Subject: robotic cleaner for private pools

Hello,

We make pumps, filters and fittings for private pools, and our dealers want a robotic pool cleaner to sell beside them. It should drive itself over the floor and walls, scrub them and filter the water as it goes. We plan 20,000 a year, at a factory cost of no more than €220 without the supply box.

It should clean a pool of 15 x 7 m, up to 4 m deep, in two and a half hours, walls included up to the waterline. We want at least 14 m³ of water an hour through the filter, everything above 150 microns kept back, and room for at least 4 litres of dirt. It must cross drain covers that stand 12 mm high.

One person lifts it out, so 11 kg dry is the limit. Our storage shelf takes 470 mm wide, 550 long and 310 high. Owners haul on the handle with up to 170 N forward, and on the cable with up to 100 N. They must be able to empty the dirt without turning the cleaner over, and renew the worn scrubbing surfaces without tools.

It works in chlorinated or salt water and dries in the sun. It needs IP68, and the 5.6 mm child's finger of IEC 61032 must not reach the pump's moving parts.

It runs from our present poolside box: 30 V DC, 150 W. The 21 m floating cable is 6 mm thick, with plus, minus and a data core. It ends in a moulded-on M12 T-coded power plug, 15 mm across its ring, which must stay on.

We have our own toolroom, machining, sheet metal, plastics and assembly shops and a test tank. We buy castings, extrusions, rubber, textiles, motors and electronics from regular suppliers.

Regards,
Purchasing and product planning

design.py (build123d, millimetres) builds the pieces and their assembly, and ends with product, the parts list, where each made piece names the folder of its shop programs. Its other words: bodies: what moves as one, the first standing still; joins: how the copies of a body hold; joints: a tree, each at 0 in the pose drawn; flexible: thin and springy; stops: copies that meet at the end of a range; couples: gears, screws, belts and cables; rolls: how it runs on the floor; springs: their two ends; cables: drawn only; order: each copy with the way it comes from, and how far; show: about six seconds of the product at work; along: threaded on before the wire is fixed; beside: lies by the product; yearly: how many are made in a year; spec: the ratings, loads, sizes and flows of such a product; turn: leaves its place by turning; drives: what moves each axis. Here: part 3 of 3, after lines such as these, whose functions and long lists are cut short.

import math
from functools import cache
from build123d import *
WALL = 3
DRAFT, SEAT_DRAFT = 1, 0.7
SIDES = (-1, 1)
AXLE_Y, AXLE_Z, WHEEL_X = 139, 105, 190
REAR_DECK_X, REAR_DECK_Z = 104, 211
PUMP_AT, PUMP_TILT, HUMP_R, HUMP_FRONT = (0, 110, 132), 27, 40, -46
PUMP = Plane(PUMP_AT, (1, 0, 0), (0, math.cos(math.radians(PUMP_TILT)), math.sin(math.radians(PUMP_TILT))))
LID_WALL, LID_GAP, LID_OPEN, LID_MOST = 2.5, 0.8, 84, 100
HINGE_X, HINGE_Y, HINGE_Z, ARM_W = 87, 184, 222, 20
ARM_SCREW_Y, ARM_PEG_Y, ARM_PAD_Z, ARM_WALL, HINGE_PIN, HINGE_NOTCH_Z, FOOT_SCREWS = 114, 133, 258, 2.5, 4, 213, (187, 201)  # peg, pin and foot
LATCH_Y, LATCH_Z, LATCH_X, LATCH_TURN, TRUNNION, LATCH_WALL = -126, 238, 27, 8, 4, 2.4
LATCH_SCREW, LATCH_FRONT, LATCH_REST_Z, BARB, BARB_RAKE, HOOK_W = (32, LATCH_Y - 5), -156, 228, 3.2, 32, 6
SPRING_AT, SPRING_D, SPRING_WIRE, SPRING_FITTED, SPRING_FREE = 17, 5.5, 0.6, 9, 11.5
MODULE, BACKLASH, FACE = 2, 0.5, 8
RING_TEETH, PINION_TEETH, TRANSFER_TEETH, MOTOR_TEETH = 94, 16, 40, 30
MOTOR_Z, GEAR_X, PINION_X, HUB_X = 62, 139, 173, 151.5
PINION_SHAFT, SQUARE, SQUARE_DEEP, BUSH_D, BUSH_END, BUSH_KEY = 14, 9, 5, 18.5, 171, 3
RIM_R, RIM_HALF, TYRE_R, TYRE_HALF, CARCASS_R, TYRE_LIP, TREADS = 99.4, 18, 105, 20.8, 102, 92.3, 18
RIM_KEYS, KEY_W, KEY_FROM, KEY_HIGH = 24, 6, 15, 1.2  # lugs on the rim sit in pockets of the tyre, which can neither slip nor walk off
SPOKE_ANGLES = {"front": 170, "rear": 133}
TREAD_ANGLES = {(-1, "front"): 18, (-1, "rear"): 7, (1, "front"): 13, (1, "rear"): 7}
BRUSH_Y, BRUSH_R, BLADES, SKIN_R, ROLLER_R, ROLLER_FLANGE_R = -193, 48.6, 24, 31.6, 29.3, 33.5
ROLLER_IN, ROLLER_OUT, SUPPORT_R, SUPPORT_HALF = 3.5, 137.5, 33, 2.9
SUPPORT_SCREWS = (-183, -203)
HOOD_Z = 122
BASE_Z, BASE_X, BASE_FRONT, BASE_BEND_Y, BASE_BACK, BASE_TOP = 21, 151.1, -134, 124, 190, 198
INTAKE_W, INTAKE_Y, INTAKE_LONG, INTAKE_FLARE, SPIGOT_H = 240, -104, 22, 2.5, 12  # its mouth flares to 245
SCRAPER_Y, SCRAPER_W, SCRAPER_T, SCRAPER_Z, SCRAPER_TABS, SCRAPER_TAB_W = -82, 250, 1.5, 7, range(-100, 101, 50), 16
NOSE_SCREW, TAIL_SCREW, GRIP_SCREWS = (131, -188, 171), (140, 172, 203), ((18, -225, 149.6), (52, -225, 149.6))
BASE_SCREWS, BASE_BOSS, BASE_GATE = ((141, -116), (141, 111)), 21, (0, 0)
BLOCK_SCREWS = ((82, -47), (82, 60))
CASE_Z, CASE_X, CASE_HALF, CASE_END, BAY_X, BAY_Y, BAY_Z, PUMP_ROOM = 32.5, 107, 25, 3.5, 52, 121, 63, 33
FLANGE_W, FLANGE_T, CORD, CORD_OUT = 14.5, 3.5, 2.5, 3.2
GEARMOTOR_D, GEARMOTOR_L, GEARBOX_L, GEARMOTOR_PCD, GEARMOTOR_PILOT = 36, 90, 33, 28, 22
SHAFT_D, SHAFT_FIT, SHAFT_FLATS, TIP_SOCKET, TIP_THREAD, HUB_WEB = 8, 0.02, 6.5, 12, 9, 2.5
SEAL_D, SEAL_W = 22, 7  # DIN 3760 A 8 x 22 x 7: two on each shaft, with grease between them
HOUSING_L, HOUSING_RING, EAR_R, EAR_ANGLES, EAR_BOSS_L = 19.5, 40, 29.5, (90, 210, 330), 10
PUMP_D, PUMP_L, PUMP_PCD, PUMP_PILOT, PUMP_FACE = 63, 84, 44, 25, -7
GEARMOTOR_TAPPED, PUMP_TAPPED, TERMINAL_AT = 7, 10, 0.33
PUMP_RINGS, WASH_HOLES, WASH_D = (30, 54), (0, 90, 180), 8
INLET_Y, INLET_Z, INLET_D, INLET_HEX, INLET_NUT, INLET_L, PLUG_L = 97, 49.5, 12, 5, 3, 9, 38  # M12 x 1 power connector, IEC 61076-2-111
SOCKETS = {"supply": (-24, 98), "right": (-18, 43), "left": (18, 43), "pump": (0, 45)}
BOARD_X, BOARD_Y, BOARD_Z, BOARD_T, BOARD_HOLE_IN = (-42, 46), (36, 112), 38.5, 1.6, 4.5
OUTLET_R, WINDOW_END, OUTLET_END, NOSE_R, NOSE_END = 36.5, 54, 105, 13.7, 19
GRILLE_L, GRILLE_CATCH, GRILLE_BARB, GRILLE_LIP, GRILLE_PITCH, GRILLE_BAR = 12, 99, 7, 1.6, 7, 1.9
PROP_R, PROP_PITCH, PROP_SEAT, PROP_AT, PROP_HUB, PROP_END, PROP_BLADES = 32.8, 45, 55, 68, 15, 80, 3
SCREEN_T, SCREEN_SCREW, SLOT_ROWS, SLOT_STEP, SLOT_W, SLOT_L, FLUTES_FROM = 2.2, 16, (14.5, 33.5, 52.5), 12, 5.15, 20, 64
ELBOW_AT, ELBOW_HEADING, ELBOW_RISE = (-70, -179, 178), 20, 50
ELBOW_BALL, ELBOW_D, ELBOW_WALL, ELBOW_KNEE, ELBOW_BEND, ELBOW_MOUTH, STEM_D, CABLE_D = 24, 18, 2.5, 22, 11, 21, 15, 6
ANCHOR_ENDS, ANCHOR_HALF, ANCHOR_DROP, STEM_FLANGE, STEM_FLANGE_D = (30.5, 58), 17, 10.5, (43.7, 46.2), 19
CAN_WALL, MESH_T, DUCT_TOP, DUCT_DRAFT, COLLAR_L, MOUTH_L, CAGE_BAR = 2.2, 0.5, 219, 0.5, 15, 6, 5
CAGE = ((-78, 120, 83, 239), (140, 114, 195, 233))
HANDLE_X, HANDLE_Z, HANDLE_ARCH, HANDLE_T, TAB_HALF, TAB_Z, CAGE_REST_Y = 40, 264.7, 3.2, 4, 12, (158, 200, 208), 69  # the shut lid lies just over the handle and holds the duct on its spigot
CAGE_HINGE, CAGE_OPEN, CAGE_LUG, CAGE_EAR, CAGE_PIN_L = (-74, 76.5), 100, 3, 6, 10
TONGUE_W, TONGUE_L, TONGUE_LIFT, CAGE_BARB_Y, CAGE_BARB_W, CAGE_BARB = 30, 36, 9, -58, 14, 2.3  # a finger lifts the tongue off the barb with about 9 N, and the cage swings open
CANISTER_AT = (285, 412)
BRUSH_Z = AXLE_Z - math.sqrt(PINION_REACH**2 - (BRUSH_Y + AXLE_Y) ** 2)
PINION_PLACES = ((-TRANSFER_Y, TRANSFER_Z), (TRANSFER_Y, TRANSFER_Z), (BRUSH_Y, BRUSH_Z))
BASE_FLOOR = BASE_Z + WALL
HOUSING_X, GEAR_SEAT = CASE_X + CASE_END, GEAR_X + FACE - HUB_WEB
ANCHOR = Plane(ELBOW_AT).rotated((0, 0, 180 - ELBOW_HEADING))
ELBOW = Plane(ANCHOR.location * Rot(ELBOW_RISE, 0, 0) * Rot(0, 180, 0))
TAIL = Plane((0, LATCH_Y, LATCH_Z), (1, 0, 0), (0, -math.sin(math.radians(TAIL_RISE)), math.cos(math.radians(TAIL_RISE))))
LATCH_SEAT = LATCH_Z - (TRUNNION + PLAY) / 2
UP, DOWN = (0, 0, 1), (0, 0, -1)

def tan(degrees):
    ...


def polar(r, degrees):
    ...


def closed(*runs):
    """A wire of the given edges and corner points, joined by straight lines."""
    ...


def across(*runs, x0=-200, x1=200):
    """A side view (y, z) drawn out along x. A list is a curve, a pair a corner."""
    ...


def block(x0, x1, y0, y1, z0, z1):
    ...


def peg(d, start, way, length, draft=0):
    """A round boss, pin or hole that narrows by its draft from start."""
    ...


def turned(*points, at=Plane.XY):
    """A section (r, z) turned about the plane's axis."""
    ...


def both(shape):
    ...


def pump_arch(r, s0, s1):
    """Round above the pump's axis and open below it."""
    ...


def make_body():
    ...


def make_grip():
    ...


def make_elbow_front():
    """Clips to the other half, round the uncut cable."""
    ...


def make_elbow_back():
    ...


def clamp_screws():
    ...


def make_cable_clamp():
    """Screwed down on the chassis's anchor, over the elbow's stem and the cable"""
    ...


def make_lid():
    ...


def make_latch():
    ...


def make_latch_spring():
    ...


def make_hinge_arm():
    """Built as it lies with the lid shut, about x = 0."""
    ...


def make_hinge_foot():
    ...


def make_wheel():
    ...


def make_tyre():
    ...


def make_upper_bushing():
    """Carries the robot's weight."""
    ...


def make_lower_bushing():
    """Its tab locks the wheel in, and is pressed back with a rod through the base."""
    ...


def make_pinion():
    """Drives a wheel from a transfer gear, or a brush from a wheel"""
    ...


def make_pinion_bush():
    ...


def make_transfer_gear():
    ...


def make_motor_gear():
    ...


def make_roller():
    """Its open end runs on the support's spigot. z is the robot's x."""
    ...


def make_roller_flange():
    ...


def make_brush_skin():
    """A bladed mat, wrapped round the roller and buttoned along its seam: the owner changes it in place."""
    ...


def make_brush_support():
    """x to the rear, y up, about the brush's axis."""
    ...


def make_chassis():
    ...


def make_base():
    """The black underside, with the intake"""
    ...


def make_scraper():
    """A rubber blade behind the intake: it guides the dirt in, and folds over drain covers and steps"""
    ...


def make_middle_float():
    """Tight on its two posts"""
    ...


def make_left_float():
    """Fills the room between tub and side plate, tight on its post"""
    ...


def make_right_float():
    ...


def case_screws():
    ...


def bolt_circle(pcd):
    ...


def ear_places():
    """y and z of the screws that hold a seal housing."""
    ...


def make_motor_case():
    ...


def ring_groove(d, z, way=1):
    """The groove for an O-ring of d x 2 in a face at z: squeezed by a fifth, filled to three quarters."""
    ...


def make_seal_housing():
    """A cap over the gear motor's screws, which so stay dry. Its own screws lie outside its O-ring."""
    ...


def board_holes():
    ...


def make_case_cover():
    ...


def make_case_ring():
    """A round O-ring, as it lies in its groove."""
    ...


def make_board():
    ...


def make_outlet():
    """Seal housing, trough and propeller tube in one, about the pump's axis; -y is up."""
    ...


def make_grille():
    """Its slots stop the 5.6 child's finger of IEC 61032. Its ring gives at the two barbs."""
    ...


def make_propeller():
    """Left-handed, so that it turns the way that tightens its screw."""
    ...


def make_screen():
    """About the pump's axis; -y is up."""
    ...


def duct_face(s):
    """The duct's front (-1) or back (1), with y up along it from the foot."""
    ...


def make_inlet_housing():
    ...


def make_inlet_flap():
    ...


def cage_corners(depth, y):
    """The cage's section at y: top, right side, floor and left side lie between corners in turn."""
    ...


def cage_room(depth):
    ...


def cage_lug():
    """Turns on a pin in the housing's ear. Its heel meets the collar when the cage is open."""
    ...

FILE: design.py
def make_filter_cage():
    """Moulded over its four mesh panels."""
    y0, y1 = CAGE[0][0], CAGE[1][0]
    step, windows, land = (y1 - y0 - 12) / 3, [], block(-TONGUE_W / 2, TONGUE_W / 2, y0, CAGE_BARB_Y + CAGE_BAR, 200, 300)
    for row in range(3):
        ends = [cage_corners(9, y) for y in (y0 + 7 + row * step, y0 + 7 + (row + 1) * step - CAGE_BAR)]
        windows.append(across(*[(ends[i][k].Y, ends[i][k].Z) for i, k in ((0, 0), (1, 0), (1, 3), (0, 3))]))
        for column in range(4):
            corners = [((column + side - 2) / 2 * (ends[i][0].X + CAGE_BAR / 2) + (0.5 - side) * CAGE_BAR, ends[i][0].Y, 50) for i, side in ((0, 0), (0, 1), (1, 1), (1, 0))]
            on_floor = Face(closed(*[(x, y, cage_corners(CAN_WALL, y)[3].Z) for x, y, _ in corners]))
            windows += [Solid.extrude(Face(closed(*corners)), (0, 0, 200)) - land, Solid.extrude(on_floor, (0, 2, -4))]
    roof, floor = cage_corners(0, CAGE_BARB_Y)[0].Z, cage_corners(0, CAGE_REST_Y)[3].Z
    barb = across((CAGE_BARB_Y - 6, roof - 0.5), (CAGE_BARB_Y - 6, roof + 0.2), (CAGE_BARB_Y - 1, roof + CAGE_BARB), (CAGE_BARB_Y, roof + CAGE_BARB), (CAGE_BARB_Y, roof - 0.5), x0=-CAGE_BARB_W / 2, x1=CAGE_BARB_W / 2)
    rest = block(-2, 2, CAGE_REST_Y - 6, CAGE_REST_Y + 6, floor - 8, floor + 4.5) - [pump_arch(HUMP_R + 0.1, -99, 0), cage_room(1)]  # it stands on the pump's hump
    with BuildPart() as cage:
        add(cage_room(0))
        add([cage_room(CAN_WALL), *windows], mode=Mode.SUBTRACT)
        add([barb, rest, *both(cage_lug()), *both(block(TONGUE_W / 2 + 2, TONGUE_W, y0, y0 + 2, roof - 0.5, roof + 2.5))])  # with two stops against the collar
        add(mesh_inserts(), mode=Mode.SUBTRACT)
    return cage.part


def mesh_place(k):
    """The bed of the mesh, which lies flush in the inside of the cage's wall k, and the wall's corners there."""
    front, back = cage_corners(CAN_WALL, CAGE[0][0]), cage_corners(CAN_WALL, CAGE[1][0] - CAN_WALL)
    corners = [front[k], front[k + 1], back[k + 1], back[k]]
    plane = Plane(corners[0], corners[1] - corners[0], (corners[1] - corners[0]).cross(corners[3] - corners[0])).offset(-MESH_T)
    return plane, [tuple(plane.to_local_coords(p))[:2] for p in corners]


def mesh_panel(k):
    with BuildPart() as panel:
        with BuildSketch():
            Polygon(*mesh_place(k)[1], align=None)
            offset(amount=-2)
        extrude(amount=MESH_T)
    return panel.part


def mesh_inserts():
    return [mesh_place(0)[0] * mesh_panel(0), mesh_place(2)[0] * mesh_panel(2), *both(mesh_place(1)[0] * mesh_panel(1))]


def make_top_mesh():
    return mesh_panel(0)


def make_side_mesh():
    return mesh_panel(1)


def make_floor_mesh():
    return mesh_panel(2)


# Bought parts
@cache
def make_screw(d, length, head, high, tapping):
    """Pan head with a cross recess."""
    tip = (0.1 * d, 0.8 * d) if tapping else (0.39 * d, 0.12 * d)
    with BuildPart() as screw:
        add(turned((0, -length), (tip[0], -length), (d / 2, tip[1] - length), (d / 2, 0), (head / 2, 0), [(head / 2, 0.5 * high), (0.44 * head, 0.82 * high), (0.31 * head, high)], (0, high)))
        with Locations((0, 0, high)):
            Box(0.52 * head, 0.12 * head, high, mode=Mode.SUBTRACT)
            Box(0.12 * head, 0.52 * head, high, mode=Mode.SUBTRACT)
    return screw.part


def make_washer(bore, d, thick):
    with BuildPart() as washer:
        add(turned((bore / 2, 0), (d / 2, 0), (d / 2, thick), (bore / 2, thick)))
    return washer.part


def make_spring_pin(length):
    """Slotted spring pin ISO 13337, as fitted; free, it is 4.6 across."""
    with BuildPart() as pin:
        with Locations((0, 0, length / 2)):
            Cylinder(HINGE_PIN / 2, length)
            chamfer(pin.edges().filter_by(GeomType.CIRCLE), 0.75, 0.25)
            Cylinder(HINGE_PIN / 2 - 0.5, length, mode=Mode.SUBTRACT)
        with Locations((0, -HINGE_PIN / 2, length / 2)):
            Box(0.48, HINGE_PIN, length, mode=Mode.SUBTRACT)
    return pin.part


def contacts(d, z, length):
    return [peg(d, (*polar(2.5, a), z), UP, length) for a in (45, 135, 225, 315)]


def make_supply_socket():
    """Goes through the case's wall from inside, with its leads; its flange carries the seal. z = 0 is the wall's outside."""
    end = INLET_NUT + INLET_L
    with BuildPart() as socket:
        with BuildSketch(Plane.XY.offset(-WALL)):
            RegularPolygon(8.5, 6, major_radius=False)
        extrude(amount=-INLET_HEX)
        add(turned((0, -WALL), (INLET_D / 2, -WALL), (INLET_D / 2, end - 0.5), (INLET_D / 2 - 0.5, end), (4.2, end), (4.2, end - 8), (0, end - 8)))
        add(contacts(1.5, end - 8, 6))
    return socket.part


def make_socket_nut():
    with BuildPart() as nut:
        with BuildSketch():
            RegularPolygon(8.5, 6, major_radius=False)
            Circle(INLET_D / 2, mode=Mode.SUBTRACT)
        extrude(amount=INLET_NUT)
    return nut.part


def make_supply_plug():
    """Moulded on the floating cable. Its ring screws on the socket, whose end is z = 0."""
    r = INLET_D / 2
    with BuildPart() as plug:
        add(turned((0, -7.5), (4.1, -7.5), (4.1, 0), (r, 0), (r, -7), (7.5, -7), (7.5, 5), (6.5, 5), (7, 7), (7, 20), (4.5, PLUG_L - 7), (0, PLUG_L - 7)))
        add(contacts(1.6, -7.5, 7), mode=Mode.SUBTRACT)
    return plug.part


def make_o_ring(d):
    with BuildPart() as ring:
        Torus(d / 2 + 1, 1)
    return ring.part


def make_shaft_seal():
    """Its lip faces +z, toward the water."""
    r, h, w = (SHAFT_D - SHAFT_FIT) / 2, (SEAL_D - SHAFT_D + SHAFT_FIT) / 2, SEAL_W
    section = [(0.9, 0), (1, 0.1), (1, 0.9), (0.9, 1), (0.74, 1), (0.72, 0.28), (0.45, 0.28), (0.4, 0.45), (0.55, 0.66), (0.5, 0.92), (0.35, 0.95), (0, 0.74), (0, 0.68), (0.25, 0.28), (0.28, 0)]
    with BuildPart() as seal:
        add(turned(*[(r + a * h, b * w) for a, b in section]))
    return seal.part


def motor_can(d, length, pilot, pilot_l, pcd, thread, deep, seams):
    """A round motor with its face on z = 0: pilot, tapped holes, joints, rear bearing and two terminals."""
    with BuildPart() as can:
        add(turned((0, -length - 2), (0.16 * d, -length - 2), (0.16 * d, -length), (d / 2 - 1, -length), (d / 2, 1 - length), (d / 2, -0.4), (d / 2 - 0.4, 0), (pilot / 2 - 0.02, 0), (pilot / 2 - 0.02, pilot_l), (SHAFT_D / 2 + 0.1, pilot_l), (SHAFT_D / 2 + 0.1, -12), (0, -12)))
        add([turned((d / 2 - 0.4, -z), (d, -z), (d, -z - 0.5), (d / 2 - 0.4, -z - 0.5)) for z in seams] + [peg(thread, (x, y, 0), DOWN, deep) for x, y in bolt_circle(pcd)], mode=Mode.SUBTRACT)
        with Locations((TERMINAL_AT * d, 0, -length - 2), (-TERMINAL_AT * d, 0, -length - 2)):
            Box(0.8, 4, 6)
    return can.part


def make_gear_motor():
    return motor_can(GEARMOTOR_D, GEARMOTOR_L, GEARMOTOR_PILOT, 2.5, GEARMOTOR_PCD, 3, GEARMOTOR_TAPPED, (8, GEARBOX_L))


def make_pump_motor():
    with BuildPart() as motor:
        add(motor_can(PUMP_D, PUMP_L, PUMP_PILOT, 2, PUMP_PCD, 4, PUMP_TAPPED, (11, PUMP_L - 14)))
        add([turned(*ring_groove(d, 0, -1)) for d in PUMP_RINGS], mode=Mode.SUBTRACT)
    return motor.part


def motor_shaft(length):
    """Ground, then surface-hardened, as the seals ask; its end has two flats and an M4 hole."""
    r = (SHAFT_D - SHAFT_FIT) / 2
    with BuildPart() as shaft:
        add(turned((0, -12), (r, -12), (r, length - 1), (r - 0.5, length), (0, length)))
        add([*both(block(SHAFT_FLATS / 2, 9, -9, 9, length - TIP_SOCKET - 0.5, length)), peg(4, (0, 0, length), DOWN, TIP_THREAD)], mode=Mode.SUBTRACT)
    return shaft.part


def make_gear_motor_shaft():
    return motor_shaft(GEAR_SEAT - CASE_X)


def make_pump_shaft():
    return motor_shaft(PROP_SEAT - PUMP_FACE)


# Placing
def side(s, x, y, z, angle=0):
    """The place of a round piece on side s; its x axis is turned by angle from the rear toward the top."""
    return Plane((s * x, y, z), (0, *polar(1, angle)), (s, 0, 0)).location


def facing(point, way):
    return Plane(point, z_dir=way).location


def meshed(angle, teeth, start, mate_teeth, end, inside=False):
    """The angle of the gear at end that meshes with the gear at start."""
    line = math.degrees(math.atan2(end[1] - start[1], end[0] - start[0]))
    passed = (line - angle) * teeth / 360
    return line + 180 - ((passed if inside else -passed) + 0.5) * 360 / mate_teeth


AXLES = {"front": (-AXLE_Y, AXLE_Z), "rear": (AXLE_Y, AXLE_Z)}
TRANSFERS = dict(zip(AXLES, PINION_PLACES))
TRANSFER_TURN = {end: meshed(0, MOTOR_TEETH, (0, MOTOR_Z), TRANSFER_TEETH, at) for end, at in TRANSFERS.items()}
WHEEL_TURN = {}
for end, axle in AXLES.items():
    line = math.degrees(math.atan2(TRANSFERS[end][1] - axle[1], TRANSFERS[end][0] - axle[0]))
    gap = line - (line - TRANSFER_TURN[end]) * PINION_TEETH / RING_TEETH
    WHEEL_TURN[end] = gap + round((SPOKE_ANGLES[end] - gap) * RING_TEETH / 360) * 360 / RING_TEETH
BRUSH_LINE = math.degrees(math.atan2(BRUSH_Z - AXLE_Z, BRUSH_Y + AXLE_Y))
BRUSH_TURN = BRUSH_LINE - (BRUSH_LINE - WHEEL_TURN["front"]) * RING_TEETH / PINION_TEETH
PINION_TURNS = list(zip(PINION_PLACES, (*TRANSFER_TURN.values(), BRUSH_TURN)))
OPEN = Pos(0, HINGE_Y, HINGE_Z) * Rot(-LID_OPEN, 0, 0) * Pos(0, -HINGE_Y, -HINGE_Z)
ON_PUMP = PUMP.location
INLET = Plane((-BAY_X - WALL + (INLET_Z - CASE_Z) * tan(DRAFT), INLET_Y, INLET_Z), (0, 1, 0), (-1, 0, tan(DRAFT))).location
CANISTER = Pos(*CANISTER_AT, 0) * Rot(0, 0, -90) * Rot(180, 0, 0) * duct_face(-1).location.inverse()
SIDE_MESH = mesh_place(1)[0]
OTHER_SIDE_MESH = Plane((-SIDE_MESH.origin.X, SIDE_MESH.origin.Y, SIDE_MESH.origin.Z), SIDE_MESH.x_dir, (SIDE_MESH.z_dir.X, -SIDE_MESH.z_dir.Y, 0)).offset(-MESH_T)
WASHER_M3, WASHER_M4, WIDE_M3 = (3.2, 7, 0.5), (4.3, 9, 0.8), (3.2, 9, 0.8)
ROTOR = ON_PUMP * Rot(0, 0, -90)
SHAFT_ENDS = [*[side(s, GEAR_SEAT, 0, MOTOR_Z) for s in SIDES], ROTOR * Pos(0, 0, PROP_SEAT)]
KEYED = {end: [turn + 360 * k / RIM_KEYS for k in range(RIM_KEYS)] for end, turn in WHEEL_TURN.items()}
TYRE_TURN = {(s, end): min(KEYED[end], key=lambda turn: abs(math.remainder(turn - angle, 360 / TREADS))) for (s, end), angle in TREAD_ANGLES.items()}
HOUSINGS = [side(s, HOUSING_X, 0, MOTOR_Z, 90 - 90 * s) for s in SIDES]

MOTOR_FACE_SCREWS = [(s, y, MOTOR_Z + z) for s in SIDES for y, z in bolt_circle(GEARMOTOR_PCD)]

if __name__ == "__main__":
    wheel, tyre, upper, lower, pinion, bush = make_wheel(), make_tyre(), make_upper_bushing(), make_lower_bushing(), make_pinion(), make_pinion_bush()
    transfer_gear, motor_gear, gear_motor, gear_shaft, seal, housing = make_transfer_gear(), make_motor_gear(), make_gear_motor(), make_gear_motor_shaft(), make_shaft_seal(), make_seal_housing()
    roller, flange, skin, arm, foot, pin = make_roller(), make_roller_flange(), make_brush_skin(), make_hinge_arm(), make_hinge_foot(), make_spring_pin(ARM_W)
    screw_12, screw_16, screw_9, screw_8 = make_screw(4, 12, 7.6, 3.3, True), make_screw(4, 16, 7.6, 3.3, True), make_screw(2.9, 9.5, 5.5, 2.4, True), make_screw(2.9, 8, 5.5, 2.4, True)
    m3_10, m4_16, m4_10 = make_screw(3, 10, 5.6, 2.4, False), make_screw(4, 16, 8, 3.1, False), make_screw(4, 10, 8, 3.1, False)
    assembly = Compound(children=[
        Pos() * make_chassis(),  # Chassis-1
        Pos() * make_body(),  # Body-1
        Pos() * make_base(),  # Base shell-1
        Pos() * make_grip(),  # Grip-1
        Plane.XZ.offset(-SCRAPER_Y - SCRAPER_T).location * make_scraper(),  # Scraper-1
        ELBOW.location * make_elbow_front(),  # Elbow front-1
        ELBOW.location * make_elbow_back(),  # Elbow back-1
        ANCHOR.location * make_cable_clamp(),  # Cable clamp-1
        Pos() * make_middle_float(),  # Middle float-1
        Pos() * make_left_float(),  # Left float-1
        Pos() * make_right_float(),  # Right float-1
        OPEN * make_lid(),  # Lid-1
        OPEN * make_latch(),  # Latch-1
        OPEN * TAIL.location * Pos(0, SPRING_AT, 0) * make_latch_spring(),  # Latch spring-1
        *[OPEN * Pos(s * HINGE_X, 0, 0) * arm for s in SIDES],  # Hinge arm
        *[Pos(s * HINGE_X, 0, 0) * foot for s in SIDES],  # Hinge foot
        *[side(s, HINGE_X - ARM_W / 2, HINGE_Y, HINGE_Z) * pin for s in SIDES],  # Hinge pin
        *[side(s, WHEEL_X, *AXLES[end], WHEEL_TURN[end]) * wheel for s in SIDES for end in AXLES],  # Wheel
        *[side(s, WHEEL_X, *AXLES[end], TYRE_TURN[s, end]) * tyre for s in SIDES for end in AXLES],  # Tyre
        *[side(s, 0, *AXLES[end], 90 - 90 * s) * upper for s in SIDES for end in AXLES],  # Upper bushing
        *[side(s, 0, *AXLES[end], 90 + 90 * s) * lower for s in SIDES for end in AXLES],  # Lower bushing
        *[side(s, PINION_X, *at, angle) * pinion for s in SIDES for at, angle in PINION_TURNS],  # Pinion
        *[side(s, BUSH_END, *at) * bush for s in SIDES for at in PINION_PLACES],  # Pinion bush
        *[side(s, GEAR_X, *at, angle) * transfer_gear for s in SIDES for at, angle in PINION_TURNS[:2]],  # Transfer gear
        *[side(s, GEAR_X, 0, MOTOR_Z) * motor_gear for s in SIDES],  # Motor gear
        *[side(s, 0, BRUSH_Y, BRUSH_Z, BRUSH_TURN) * roller for s in SIDES],  # Roller
        *[side(s, ROLLER_OUT, BRUSH_Y, BRUSH_Z, BRUSH_TURN) * flange for s in SIDES],  # Roller flange
        *[side(s, 0, BRUSH_Y, BRUSH_Z, BRUSH_TURN) * skin for s in SIDES],  # Brush skin
        side(1, 0, BRUSH_Y, BRUSH_Z) * make_brush_support(),  # Brush support-1
        Pos() * make_motor_case(),  # Motor case-1
        Pos() * make_case_cover(),  # Case cover-1
        Pos() * make_case_ring(),  # Case O-ring-1
        Pos(0, 0, BOARD_Z) * make_board(),  # Control board-1
        *[side(s, CASE_X, 0, MOTOR_Z) * gear_motor for s in SIDES],  # Gear motor
        *[side(s, CASE_X, 0, MOTOR_Z) * gear_shaft for s in SIDES],  # Gear motor shaft
        ON_PUMP * Pos(0, 0, PUMP_FACE) * make_pump_motor(),  # Pump motor-1
        ROTOR * Pos(0, 0, PUMP_FACE) * make_pump_shaft(),  # Pump motor shaft-1
        *[place * Pos(0, 0, HUB_WEB) * m4_10 for place in SHAFT_ENDS],  # Hub screw
        *[place * housing for place in HOUSINGS],  # Seal housing
        *[place * Pos(0, 0, 0.8) * make_o_ring(HOUSING_RING) for place in HOUSINGS],  # Housing O-ring
        *[place * Pos(0, 0, HOUSING_L - 0.5 - k * SEAL_W) * seal for place in HOUSINGS for k in (2, 1)],  # Drive seal
        *[ON_PUMP * Pos(0, 0, NOSE_END - 2.5 - k * SEAL_W) * seal for k in (1, 2)],  # Pump seal
        INLET * make_supply_socket(),  # Supply socket-1
        INLET * make_socket_nut(),  # Socket nut-1
        INLET * Pos(0, 0, INLET_NUT + INLET_L) * make_supply_plug(),  # Supply plug-1
        ON_PUMP * make_outlet(),  # Flow outlet-1
        ON_PUMP * Pos(0, 0, PUMP_FACE + CASE_END + 0.8) * make_o_ring(PUMP_RINGS[0]),  # Outlet O-ring-1
        ON_PUMP * Pos(0, 0, PUMP_FACE - 0.8) * make_o_ring(PUMP_RINGS[0]),  # Inner pump O-ring-1
        ON_PUMP * Pos(0, 0, PUMP_FACE - 0.8) * make_o_ring(PUMP_RINGS[1]),  # Outer pump O-ring-1
        ON_PUMP * make_grille(),  # Outlet grille-1
        ROTOR * make_propeller(),  # Propeller-1
        ON_PUMP * make_screen(),  # Pump screen-1
        *[facing((x, y, CASE_Z - FLANGE_T), DOWN) * screw_12 for x, y in case_screws()],  # Case screw
        *[facing((s * x, y, BASE_Z), DOWN) * screw_12 for x, y in BLOCK_SCREWS for s in SIDES],  # Block screw
        *[facing((s * x, y, BASE_Z), DOWN) * screw_12 for x, y in BASE_SCREWS for s in SIDES],  # Base screw
        *[facing((s * x, y, z - WALL), DOWN) * screw_16 for x, y, z in (NOSE_SCREW, TAIL_SCREW) for s in SIDES],  # Body screw
        *[facing((s * x, y, z - WALL), DOWN) * screw_16 for x, y, z in GRIP_SCREWS for s in SIDES],  # Grip screw
        *[Pos(0, y, HOOD_Z + WALL) * screw_12 for y in SUPPORT_SCREWS],  # Support screw
        *[Pos(s * HINGE_X, y, REAR_DECK_Z + WALL) * screw_12 for s in SIDES for y in FOOT_SCREWS],  # Foot screw
        *[side(s, HUB_X + 2, *at) * screw_16 for s in SIDES for at in PINION_PLACES],  # Pinion screw
        *[OPEN * facing((s * HINGE_X, ARM_SCREW_Y, ARM_PAD_Z - WALL), DOWN) * screw_9 for s in SIDES],  # Arm screw
        *[OPEN * facing((s * LATCH_SCREW[0], LATCH_SCREW[1], LATCH_SEAT), DOWN) * make_washer(*WIDE_M3) for s in SIDES],  # Latch washer
        *[OPEN * facing((s * LATCH_SCREW[0], LATCH_SCREW[1], LATCH_SEAT - WIDE_M3[2]), DOWN) * screw_8 for s in SIDES],  # Latch screw
        *[Pos(x, y, BOARD_Z + BOARD_T) * screw_8 for x, y in board_holes()],  # Board screw
        ON_PUMP * facing((0, 0.6 - HUMP_R, SCREEN_SCREW), (0, -1, 0)) * screw_9,  # Screen screw-1
        *[side(s, HOUSING_X, y, z) * make_washer(*WASHER_M3) for s, y, z in MOTOR_FACE_SCREWS],  # Motor washer
        *[side(s, HOUSING_X + WASHER_M3[2], y, z) * m3_10 for s, y, z in MOTOR_FACE_SCREWS],  # Motor screw
        *[side(s, HOUSING_X + EAR_BOSS_L + WALL, *at) * screw_12 for s in SIDES for at in ear_places()],  # Housing screw
        *[ANCHOR.location * Pos(*at, WALL) * screw_12 for at in clamp_screws()],  # Clamp screw
        *[ON_PUMP * Pos(x, y, 0) * make_washer(*WASHER_M4) for x, y in bolt_circle(PUMP_PCD)],  # Pump washer
        *[ON_PUMP * Pos(x, y, WASHER_M4[2]) * m4_16 for x, y in bolt_circle(PUMP_PCD)],  # Pump screw
        CANISTER * make_inlet_housing(),  # Inlet housing-1
        CANISTER * duct_face(1).location * make_inlet_flap(),  # Inlet flap-1
        CANISTER * make_filter_cage(),  # Filter cage-1
        *[CANISTER * side(s, CAGE[0][1] - CAGE_PIN_L, *CAGE_HINGE) * make_spring_pin(CAGE_PIN_L) for s in SIDES],  # Cage pin
        CANISTER * mesh_place(0)[0].location * make_top_mesh(),  # Top mesh-1
        CANISTER * mesh_place(2)[0].location * make_floor_mesh(),  # Floor mesh-1
        *[CANISTER * plane.location * make_side_mesh() for plane in (SIDE_MESH, OTHER_SIDE_MESH)],  # Side mesh
    ])


def xyz(place, *point):
    return [round(v, 2) for v in (place * Pos(*point)).position]


def way(place, *direction):
    return [round(v, 4) for v in (place * Pos(*direction)).position - place.position]


def named(piece, *numbers):
    return [f"{piece}-{n}" for n in numbers]


def every(piece, count):
    return named(piece, *range(1, count + 1))


def put(copies, start=UP, travel=40):
    return {"put": copies if isinstance(copies, list) else [copies], "from": list(start), "travel": travel}


def made(folder, material, finish, **more):
    return {"folder": folder, "material": material, "finish": finish, **more}


def tapped(d, pitch, pcd, deep):
    return [{"male": False, "d": d, "pitch": pitch, "from": [x, y, 0], "to": [x, y, -deep]} for x, y in bolt_circle(pcd)]


def thread(male, d, pitch, z0, z1):
    return [{"male": male, "d": d, "pitch": pitch, "from": [0, 0, z0], "to": [0, 0, z1]}]


def swung(copies, plane, edge, angle, back, drop):
    """A motor goes in from below, shaft first, and is then swung up about the lower edge of its face."""
    tilted = plane.location * Rot(angle, 0, 0)
    return {"put": copies, "turn": {"at": xyz(plane.location, 0, edge, 0), "axis": way(plane.location, 1, 0, 0), "angle": angle}, "path": [way(tilted, 0, 0, -back), [0, 0, -drop]]}


def wire(finish, d, *points):
    """A lead through points; each is a place, the way it runs there and, unless that is the frame, its body."""
    return {"d": d, "finish": finish, "through": [[body[0] if body else "frame", list(at), list(along)] for at, along, *body in points]}


def on(place, at, along, *body):
    return xyz(place, *at), way(place, *along), *body


def service_loop(x0, x1, y, z):
    """A lead runs aft at x0 and comes back at x1, so that it can be plugged in with the cover lying beside the case."""
    r = abs(x1 - x0) / 2
    return [((x0, y - r, z), (0, 1, 0)), (((x0 + x1) / 2, y, z), (x1 - x0, 0, 0)), ((x1, y - r, z), (0, -1, 0))]


BLUE, BLACK, GREY, LIME, STEEL = "#1f5fa8 plastic", "black plastic", "#a9abad plastic", "#c8cf3a plastic", "stainless steel"
MESH, PANELS = "white fabric", ["Top mesh-1", "Floor mesh-1", "Side mesh-1", "Side mesh-2"]  # polyester, 100 micron
GEAR_MOTOR = "planetary gear motor 36 mm, 24 V, 200 rpm, 0.9 N m, 1.3 A, thermal cut-out, extended shaft of ground stainless steel 316 with low-temperature surface hardening"
PUMP_MOTOR = "DC pump motor 63 mm, 24 V, 2500 rpm, 0.2 N m, 3 A, thermal cut-out, ball bearings, sealing flange, extended shaft of ground stainless steel 316 with low-temperature surface hardening"
SOCKET = "M12 power inlet socket, T-coded, with pins, rear-mounted with seal, nut and leads, 63 V DC, 12 A, IP68"
SIDE_NAMES, FLOATS = {-1: "right", 1: "left"}, ["Middle float-1", "Left float-1", "Right float-1"]
AXIAL, OUT_OF_LID, INTO_LID = way(ON_PUMP, *UP), way(OPEN, *UP), way(OPEN, *DOWN)
RING_RATIO, FIRST_RATIO = RING_TEETH / PINION_TEETH, TRANSFER_TEETH / MOTOR_TEETH

bodies = {"frame": [], "lid": ["Lid-1", "Latch spring-1", *every("Hinge arm", 2), *every("Arm screw", 2), *every("Latch washer", 2), *every("Latch screw", 2)], "latch": ["Latch-1"],
          "propeller": ["Pump motor shaft-1", "Propeller-1", "Hub screw-3"], "elbow": ["Elbow front-1", "Elbow back-1"]}
joints = [{"name": "lid", "type": "hinge", "on": "frame", "moves": "lid", "at": [0, HINGE_Y, HINGE_Z], "axis": [-1, 0, 0], "range": [-LID_OPEN, LID_MOST - LID_OPEN], "after": {"latch": LATCH_TURN}, "holds_by": ["Hinge pin-1", "Hinge arm-1"]},
          {"name": "latch", "type": "hinge", "on": "lid", "moves": "latch", "at": xyz(OPEN, 0, LATCH_Y, LATCH_Z), "axis": [1, 0, 0], "range": [0, LATCH_TURN]},
          {"name": "propeller", "type": "hinge", "on": "frame", "moves": "propeller", "at": list(PUMP_AT), "axis": AXIAL},
          {"name": "elbow", "type": "hinge", "on": "frame", "moves": "elbow", "at": list(ELBOW_AT), "axis": way(ANCHOR.location, 1, 0, 0), "slack": True}]
joins = [["Elbow front-1", "Elbow back-1", "snap"], ["Scraper-1", "Base shell-1", "snap"], *[[foam, "Chassis-1", "press"] for foam in FLOATS], *[[seal, "Flow outlet-1", "press"] for seal in every("Pump seal", 2)]]
joins += [["Outlet grille-1", "Flow outlet-1", "snap"], ["Filter cage-1", "Inlet housing-1", "snap"], *[[part, "Inlet housing-1", "press"] for part in ("Inlet flap-1", *every("Cage pin", 2))], *[[panel, "Filter cage-1", "overmould"] for panel in PANELS]]
couples, drives = [], [{"joint": "propeller", "by": ["Pump motor-1", "Pump motor shaft-1"], "rated": 0.2, "peak": 0.25, "speed": 15000}]
motor_steps, gear_steps, roller_steps, brush_steps, wheel_steps, hinge_steps = [], [], [], [], [], []
for n, s in enumerate(SIDES, 1):
    name, out = SIDE_NAMES[s], (s, 0, 0)
    spinning = {f"{name} motor": ((0, MOTOR_Z), [f"Gear motor shaft-{n}", f"Motor gear-{n}", f"Hub screw-{n}"]),
                f"{name} brush": (PINION_PLACES[2], [f"Pinion-{3 * n}", f"Pinion screw-{3 * n}", f"Roller-{n}", f"Roller flange-{n}", f"Brush skin-{n}"])}
    for k, end in enumerate(AXLES):
        w, p = 2 * n - 1 + k, 3 * n - 2 + k
        spinning[f"{name} {end} wheel"] = (AXLES[end], [f"Wheel-{w}", f"Tyre-{w}"])
        spinning[f"{name} {end} transfer"] = (TRANSFERS[end], [f"Pinion-{p}", f"Pinion screw-{p}", f"Transfer gear-{w}"])
        joins += [[f"Tyre-{w}", f"Wheel-{w}", "press"], [f"Lower bushing-{w}", "Chassis-1", "snap"], [f"Upper bushing-{w}", f"Lower bushing-{w}", "press"]]
        gear_steps += [{"put": [f"Transfer gear-{w}"], "path": [[-s * (FACE + 1.5), 0, 0], [0, 0, 190]]}, put(f"Pinion-{p}", out, 45), put(f"Pinion screw-{p}", out, 50)]
        wheel_steps += [{"group": f"wheel {w}", "steps": [{"put": [f"Wheel-{w}"]}, put(f"Tyre-{w}", out, 70), {"put": [f"Upper bushing-{w}"], "path": [[0, 0, 20], [-s * 50, 0, 0]]}, {"put": [f"Lower bushing-{w}"], "path": [[0, 0, -20], [-s * 50, 0, 0]]}]},
                        put(f"@wheel {w}", out, 60)]
    for joint, (at, copies) in spinning.items():
        bodies[joint] = copies
        joints.append({"name": joint, "type": "hinge", "on": "frame", "moves": joint, "at": [s * GEAR_X, *at], "axis": [1, 0, 0]})
    couples += [{"follows": f"{name} front transfer", "drive": f"{name} front wheel", "ratio": RING_RATIO, "between": [f"Pinion-{3 * n - 2}", f"Wheel-{2 * n - 1}"]},
                {"follows": f"{name} brush", "drive": f"{name} front wheel", "ratio": RING_RATIO, "between": [f"Pinion-{3 * n}", f"Wheel-{2 * n - 1}"]},
                {"follows": f"{name} motor", "drive": f"{name} front transfer", "ratio": -FIRST_RATIO, "between": [f"Motor gear-{n}", f"Transfer gear-{2 * n - 1}"]},
                {"follows": f"{name} rear transfer", "drive": f"{name} motor", "ratio": -1 / FIRST_RATIO, "between": [f"Transfer gear-{2 * n}", f"Motor gear-{n}"]},
                {"follows": f"{name} rear wheel", "drive": f"{name} rear transfer", "ratio": 1 / RING_RATIO, "between": [f"Wheel-{2 * n}", f"Pinion-{3 * n - 1}"]}]
    drives.append({"joint": f"{name} front wheel", "by": [f"Gear motor-{n}", f"Gear motor shaft-{n}"], "rated": 6, "peak": 9.5, "speed": 153})  # 0.9 N m x 7.83 x 0.85, for both wheels and the brush of a side; the peak is at the 2 A limit
    seals = named("Drive seal", 2 * n - 1, 2 * n)
    joins += [*[[seal, f"Seal housing-{n}", "press"] for seal in seals], [f"Brush skin-{n}", f"Roller-{n}", "press"], [f"Roller flange-{n}", f"Roller-{n}", "press"],
              [f"Hinge pin-{n}", f"Hinge foot-{n}", "press"], *[[b, "Chassis-1", "press"] for b in named("Pinion bush", *range(3 * n - 2, 3 * n + 1))]]
    four = range(4 * n - 3, 4 * n + 1)
    motor_steps += [swung([f"Gear motor-{n}", f"Gear motor shaft-{n}"], Plane((s * CASE_X, 0, MOTOR_Z), (0, -s, 0), out), GEARMOTOR_D / 2, 22, 35, 70), put(named("Motor washer", *four), out), put(named("Motor screw", *four), out, 50),
                    {"group": f"seal housing {n}", "steps": [{"put": [f"Seal housing-{n}"]}, *[put(seal, out) for seal in seals], put(f"Housing O-ring-{n}", (-s, 0, 0))]}, put(f"@seal housing {n}", out, 50),
                    put(named("Housing screw", *range(3 * n - 2, 3 * n + 1)), out), put(f"Motor gear-{n}", out), put(f"Hub screw-{n}", out)]
    gear_steps.insert(0, put(named("Pinion bush", *range(3 * n - 2, 3 * n + 1)), out))
    roller_steps += [{"group": f"roller {n}", "steps": [{"put": [f"Roller-{n}"]}, {"put": [f"Brush skin-{n}"], "in_place": "wound"}, put(f"Roller flange-{n}", out)]}, put(f"@roller {n}", out)]
    brush_steps += [put(f"Pinion-{3 * n}", out, 45), put(f"Pinion screw-{3 * n}", out, 50)]
    hinge_steps += [put(f"Hinge foot-{n}", UP, 70), put(named("Foot screw", 2 * n - 1, 2 * n), UP, 70), put(f"Hinge arm-{n}", UP, 70), {"put": [f"Hinge pin-{n}"], "path": [[-s * 24, 0, 0], [0, 60, 0]]}]

# Supply: one rail, 30 V DC and 5 A from the poolside box, with a data core at 30 V levels. The floating cable runs uncut through elbow and clamp to its plug on the motor block, and the socket's leads reach J1.
# At work it carries about 2.5 A: the motors run at a third to two thirds of their rated torque, and lose about 15 W.
# On the board: fuse F1, 6.3 A; U1 makes 3.3 V, 0.1 A for the controller U2 and the accelerometer U3. Shunt R1 measures the total current, which U2 holds to 4.8 A by throttling the pump.
# Right gear motor, 1.3 A (2 A limit): bridge U4, plug J2. Left gear motor: bridge U5, plug J3. Pump motor, 3 A, one way only: switch Q1 with gate driver U6, plug J4; it is throttled while the robot turns or backs against its jet.
# They chop the rail down to the motors' 24 V. There are no brakes or encoders; the box's button cuts the rail and so stops all three.
PLUG_Z, LOOP_Z = BOARD_Z + BOARD_T + 9, BAY_Z - 4
cables = [wire("dark grey rubber", CABLE_D, on(ELBOW.location, (ELBOW_KNEE, ELBOW_MOUTH - 2, 0), (0, -1, 0), "elbow"), on(ELBOW.location, (ELBOW_KNEE - ELBOW_MOUTH + 2, 0, 0), (-1, 0, 0), "elbow"),
               on(ANCHOR.location, (ANCHOR_ENDS[1] + 1, 0, 0), (1, 0, 0)), ((-143, -138, 165), (-0.15, 0.7, -0.7)), ((-145, -96, 134), (0, 1, -0.2)), ((-143, -20, 122), (0.1, 1, -0.35)),
               ((-127, 28, 96), (0.25, 0.75, -0.6)), ((-122, 70, 58), (0, 0.9, -0.4)), on(INLET, (0, 0, INLET_NUT + INLET_L + PLUG_L - 7), DOWN))]
for k, finish in enumerate(("white rubber", "black rubber", "red rubber")):
    (x, y), step = SOCKETS["supply"], 2.4 * (k - 1)
    cables.append(wire(finish, 2, on(INLET, (step, 0, -WALL - INLET_HEX), DOWN), ((-20, 112 + step, LOOP_Z), (1, 0, 0)), ((24, 112 + step, LOOP_Z), (1, 0, 0)), ((35 + step, 101, LOOP_Z), (0, -1, 0)), ((24, 90 - step, LOOP_Z), (-1, 0, 0)),
                       ((x + 10, y + 4 * (1 - k), LOOP_Z + 1), (-1, 0, 0)), ((x, y + 4 * (1 - k), PLUG_Z + 1), DOWN)))
for k, finish in zip(SIDES, ("red rubber", "black rubber")):
    for s in SIDES:
        x, y = SOCKETS[SIDE_NAMES[s]]
        cables.append(wire(finish, 1.5, ((s * (CASE_X - GEARMOTOR_L - 5), k * TERMINAL_AT * GEARMOTOR_D, MOTOR_Z), (-s, 0, 0)), ((s * (5.5 + k), k * TERMINAL_AT * GEARMOTOR_D + 7, MOTOR_Z - 1), (0, 1, -0.1)),
                           ((s * 25, 29 - k, LOOP_Z), (s, 0.2, 0)), ((s * (45 + k), 50, LOOP_Z), (0, 1, 0)), *service_loop(s * (45 + k), s * (25 - k), 84 + k, LOOP_Z), ((x + s * 1.25 * k, y + 8, LOOP_Z - 2), (0, -1, -0.3)), ((x + s * 1.25 * k, y, PLUG_Z - 2), DOWN)))
    x, y = SOCKETS["pump"]
    cables.append(wire(finish, 2, on(ON_PUMP, (k * TERMINAL_AT * PUMP_D, 0, PUMP_FACE - PUMP_L - 5), DOWN), ((k * 9, 14, 78), (-k * 0.5, 0.1, -1)), ((k * 4, 30, LOOP_Z - 4), (k * 0.2, 1, -0.1)),
                       *service_loop(k * 18, k * 2, 84, LOOP_Z - 1), ((x + 2 * k, y + 8, LOOP_Z - 1), (0, -1, 0)), ((x + 2 * k, y, PLUG_Z + 1), DOWN)))

product = {
    "name": "Robotic pool cleaner",
    "yearly": 20000,
    "pieces": {
        "Chassis": made("chassis", "ASA", BLUE), "Body": made("body", "ASA", BLUE), "Base shell": made("base", "ABS", BLACK), "Grip": made("grip", "ASA", GREY),
        "Elbow front": made("elbow_front", "acetal (POM)", BLACK), "Elbow back": made("elbow_back", "acetal (POM)", BLACK), "Cable clamp": made("cable_clamp", "PP-GF30", BLACK), "Scraper": made("scraper", "rubber EPDM", "black rubber"),
        **{f"{where} float": made(f"{where.lower()}_float", "foam", "light blue plastic") for where in ("Middle", "Left", "Right")},
        "Lid": made("lid", "ABS", BLUE), "Latch": made("latch", "acetal (POM)", "#f2cf1d plastic"), "Latch spring": made("latch_spring", "stainless steel 316", STEEL),
        "Hinge arm": made("hinge_arm", "acetal (POM)", BLACK), "Hinge foot": made("hinge_foot", "acetal (POM)", BLACK),
        "Wheel": made("wheel", "acetal (POM)", BLACK), "Tyre": made("tyre", "TPU", GREY),
        "Upper bushing": made("upper_bushing", "HDPE", LIME), "Lower bushing": made("lower_bushing", "HDPE", LIME),
        "Pinion": made("pinion", "acetal (POM)", "white plastic"), "Pinion bush": made("pinion_bush", "HDPE", LIME),
        "Transfer gear": made("transfer_gear", "acetal (POM)", "white plastic"), "Motor gear": made("motor_gear", "acetal (POM)", "white plastic"),
        "Roller": made("roller", "PP", BLACK), "Roller flange": made("roller_flange", "PP", BLACK), "Brush skin": made("brush_skin", "TPE", GREY), "Brush support": made("brush_support", "ASA", BLUE),
        "Motor case": made("motor_case", "PP-GF30", BLACK), "Case cover": made("case_cover", "PP-GF30", BLACK), "Seal housing": made("seal_housing", "PP-GF30", BLACK), "Control board": made("board", "FR4", "green"),
        "Flow outlet": made("outlet", "PP-GF30", "light grey plastic"), "Outlet grille": made("grille", "PP", "light grey plastic"), "Pump screen": made("screen", "PP", GREY),
        "Propeller": made("propeller", "PP-GF30", BLACK),
        "Inlet housing": made("inlet_housing", "PP", BLACK), "Inlet flap": made("inlet_flap", "rubber EPDM", "black rubber"), "Filter cage": made("filter_cage", "PP", BLACK),
        "Top mesh": made("top_mesh", "fabric", MESH), "Floor mesh": made("floor_mesh", "fabric", MESH), "Side mesh": made("side_mesh", "fabric", MESH),
        "Gear motor": {"bought": GEAR_MOTOR, "material": "steel and zinc", "finish": "steel", "grams": 367, "threads": tapped(3, 0.5, GEARMOTOR_PCD, GEARMOTOR_TAPPED)},
        "Gear motor shaft": {"bought": GEAR_MOTOR, "material": "stainless steel 316", "finish": STEEL, "grams": 18, "threads": thread(False, 4, 0.7, GEAR_SEAT - CASE_X, GEAR_SEAT - CASE_X - TIP_THREAD)},
        "Pump motor": {"bought": PUMP_MOTOR, "material": "steel and zinc", "finish": "steel", "grams": 1100, "threads": tapped(4, 0.7, PUMP_PCD, PUMP_TAPPED)},
        "Pump motor shaft": {"bought": PUMP_MOTOR, "material": "stainless steel 316", "finish": STEEL, "grams": 28, "threads": thread(False, 4, 0.7, PROP_SEAT - PUMP_FACE, PROP_SEAT - PUMP_FACE - TIP_THREAD)},
        **{piece: {"bought": "rotary shaft seal 8 x 22 x 7, type A, FKM, stainless spring", "material": "rubber FKM", "finish": "black rubber", "grams": 4} for piece in ("Drive seal", "Pump seal")},
        "Case O-ring": {"bought": "O-ring 225 x 2.5, EPDM", "material": "rubber EPDM", "finish": "black rubber", "grams": 4.1},
        **{piece: {"bought": f"ORING {d}x2", "material": "rubber EPDM", "finish": "black rubber"}
           for piece, d in (("Housing O-ring", HOUSING_RING), ("Outlet O-ring", PUMP_RINGS[0]), ("Inner pump O-ring", PUMP_RINGS[0]), ("Outer pump O-ring", PUMP_RINGS[1]))},
        "Supply socket": {"bought": SOCKET, "material": "stainless steel 316", "finish": STEEL, "grams": 16, "threads": thread(True, INLET_D, 1, -WALL, INLET_NUT + INLET_L)},
        "Socket nut": {"bought": SOCKET, "material": "stainless steel 316", "finish": STEEL, "grams": 3, "threads": thread(False, INLET_D, 1, 0, INLET_NUT)},
        "Supply plug": {"bought": "M12 power plug, T-coded, with screw ring, moulded on the floating supply cable, IP68", "material": "TPU", "finish": BLACK, "grams": 10, "threads": thread(False, INLET_D, 1, -7, 0)},
        **{piece: {"bought": f"slotted spring pin ISO 13337 4 x {long}, light duty, stainless", "material": "stainless spring steel 301", "finish": STEEL, "grams": 0.04 * long, "flexible": True}
           for piece, long in (("Hinge pin", ARM_W), ("Cage pin", CAGE_PIN_L))},
        "Latch washer": {"bought": "large washer ISO 7093 M3, A4", "material": "stainless steel 316", "finish": STEEL, "grams": 0.35},
        # the machine screws go in with threadlocker; the screws for plastics lock by their own thread
        **{piece: {"bought": size, "material": "stainless steel 316", "finish": STEEL} for size, group in {
            "TAPPING 4x12": ["Case screw", "Block screw", "Base screw", "Support screw", "Foot screw", "Housing screw", "Clamp screw"], "TAPPING 4x16": ["Body screw", "Grip screw", "Pinion screw"],
            "TAPPING 2.9x9.5": ["Arm screw", "Screen screw"], "TAPPING 2.9x8": ["Latch screw", "Board screw"],
            "ISO7045 M3x10": ["Motor screw"], "ISO7045 M4x16": ["Pump screw"], "ISO7045 M4x10": ["Hub screw"], "ISO7089 M3": ["Motor washer"], "ISO7089 M4": ["Pump washer"]}.items() for piece in group},
    },
    "bodies": bodies,
    "joins": joins,
    "joints": joints,
    "couples": couples,
    "drives": drives,
    "stops": [{"joint": "lid", "at": LID_MOST - LID_OPEN, "between": ["Hinge arm-1", "Hinge foot-1"]}, {"joint": "lid", "at": -LID_OPEN, "between": ["Lid-1", "Body-1"]},
              {"joint": "latch", "at": 0, "between": ["Latch-1", "Lid-1"]}, {"joint": "latch", "at": LATCH_TURN, "between": ["Latch-1", "Lid-1"]}],
    "springs": [{"copy": "Latch spring-1", "from": ["latch", xyz(OPEN * TAIL.location, 0, SPRING_AT, 0)], "to": ["lid", xyz(OPEN * TAIL.location, 0, SPRING_AT, SPRING_FITTED)]}],
    "rolls": {"along": [0, -1, 0], "wheels": [[f"{SIDE_NAMES[s]} {end} wheel", f"Tyre-{2 * n + k + 1}"] for n, s in enumerate(SIDES) for k, end in enumerate(AXLES)]},
    "cables": cables,
    "order": [
        {"group": "motor block", "steps": [
            {"put": ["Motor case-1"]},
            {"group": "pump motor", "steps": [{"put": ["Pump motor-1", "Pump motor shaft-1"]}, put(["Inner pump O-ring-1", "Outer pump O-ring-1"], AXIAL, 70)]},
            swung(["@pump motor"], PUMP.offset(PUMP_FACE), PUMP_D / 2, 25, 52, 130),
            {"group": "outlet", "steps": [{"put": ["Flow outlet-1"]}, *[put(copy, [-v for v in AXIAL]) for copy in ("Pump seal-1", "Pump seal-2", "Outlet O-ring-1")]]},
            put("@outlet", AXIAL, 60), put(every("Pump washer", 4), AXIAL, 130), put(every("Pump screw", 4), AXIAL, 130),
            *motor_steps, {"put": ["Supply socket-1"], "path": [way(INLET, 0, 0, -18), [0, 0, -40]]}, put("Socket nut-1", way(INLET, *UP)),
            {"group": "cover", "steps": [{"put": ["Case cover-1"]}, put("Control board-1"), put(every("Board screw", 4)), put("Case O-ring-1")]},
            put("@cover", DOWN), put(every("Case screw", len(case_screws())), DOWN),
            *[put(copy, AXIAL, 100) for copy in ("Propeller-1", "Hub screw-3", "Outlet grille-1")]]},
        {"put": ["Base shell-1"]}, put("Scraper-1", DOWN), put("@motor block", UP, 200), put(every("Block screw", 4), DOWN),
        put("Chassis-1", UP, 220), put(every("Base screw", 4), DOWN), *gear_steps, {"put": ["Supply plug-1"], "path": [way(INLET, 0, 0, 12), [0, 0, 190]]},
        {"group": "elbow", "steps": [{"put": ["Elbow back-1"]}, put("Elbow front-1", way(ELBOW.location, *UP))]},
        put("@elbow", UP, 60), put("Cable clamp-1"), put(every("Clamp screw", 4)), put(FLOATS, UP, 110),
        put("Body-1", UP, 230), put(every("Body screw", 4), DOWN, 210), put("Grip-1", UP, 60), put(every("Grip screw", 4), DOWN, 150),
        put("Pump screen-1", way(ON_PUMP, 0, -1, 0), 150), put("Screen screw-1", way(ON_PUMP, 0, -1, 0), 120),
        {"group": "brush", "steps": [{"put": ["Brush support-1"]}, *roller_steps]},
        put("@brush", DOWN, 130), put(every("Support screw", 2), UP, 110), *brush_steps, *wheel_steps, *hinge_steps,
        {"group": "lid", "steps": [{"put": ["Lid-1"]}, put("Latch spring-1", way(OPEN * TAIL.location, *DOWN)), put("Latch-1", INTO_LID, 70), put(every("Latch washer", 2), INTO_LID), put(every("Latch screw", 2), INTO_LID)]},
        put("@lid", OUT_OF_LID, 60), put(every("Arm screw", 2), INTO_LID),
        {"group": "canister", "steps": [
            {"put": ["Inlet housing-1"]}, put("Inlet flap-1", way(CANISTER, 0, 1, 0)),
            {"group": "cage", "steps": [{"put": ["Filter cage-1"]}, put(PANELS, way(CANISTER, 0, -1, 0), 230)]},  # the panels come with the cage from its mould
            {**put("@cage", way(CANISTER, 0, 1, 0)), "turn": {"at": xyz(CANISTER, 0, *CAGE_HINGE), "axis": way(CANISTER, -1, 0, 0), "angle": 30}}, *[put(f"Cage pin-{n}", way(CANISTER, s, 0, 0)) for n, s in enumerate(SIDES, 1)]]},
        put("@canister", UP, 60),
    ],
    "show": [{"move": {"latch": LATCH_TURN}, "seconds": 0.3}, {"move": {"lid": -LID_OPEN}, "seconds": 1.2}, {"move": {"latch": 0}, "seconds": 0.3},
             {"move": {"roll": 400, "propeller": 3600}, "seconds": 2.2, "steady": True}, {"move": {"roll": 0, "propeller": 7200}, "seconds": 2.2, "steady": True},
             {"move": {"latch": LATCH_TURN}, "seconds": 0.3}, {"move": {"lid": 0}, "seconds": 1.2}, {"move": {"latch": 0}, "seconds": 0.3}],
    "beside": ["Inlet housing-1", "Inlet flap-1", "Filter cage-1", *every("Cage pin", 2), *PANELS],
    "spec": {"size": [422, 488, None], "grams": 9500, "volts": 30, "watts": 150, "ip": 68,
             "flows": [{"of": "water", "bar": 0.02, "in": [0, INTAKE_Y, BASE_FLOOR], "out": xyz(ON_PUMP, 0, 0, OUTLET_END - GRILLE_L - 4), "bore": 4}],
             "loads": [{"on": "Grip-1", "newtons": 170, "way": [0, -1, 0]}, {"on": "Elbow back-1", "newtons": 100, "way": way(ELBOW.location, 0, 1, 0)}]},
}
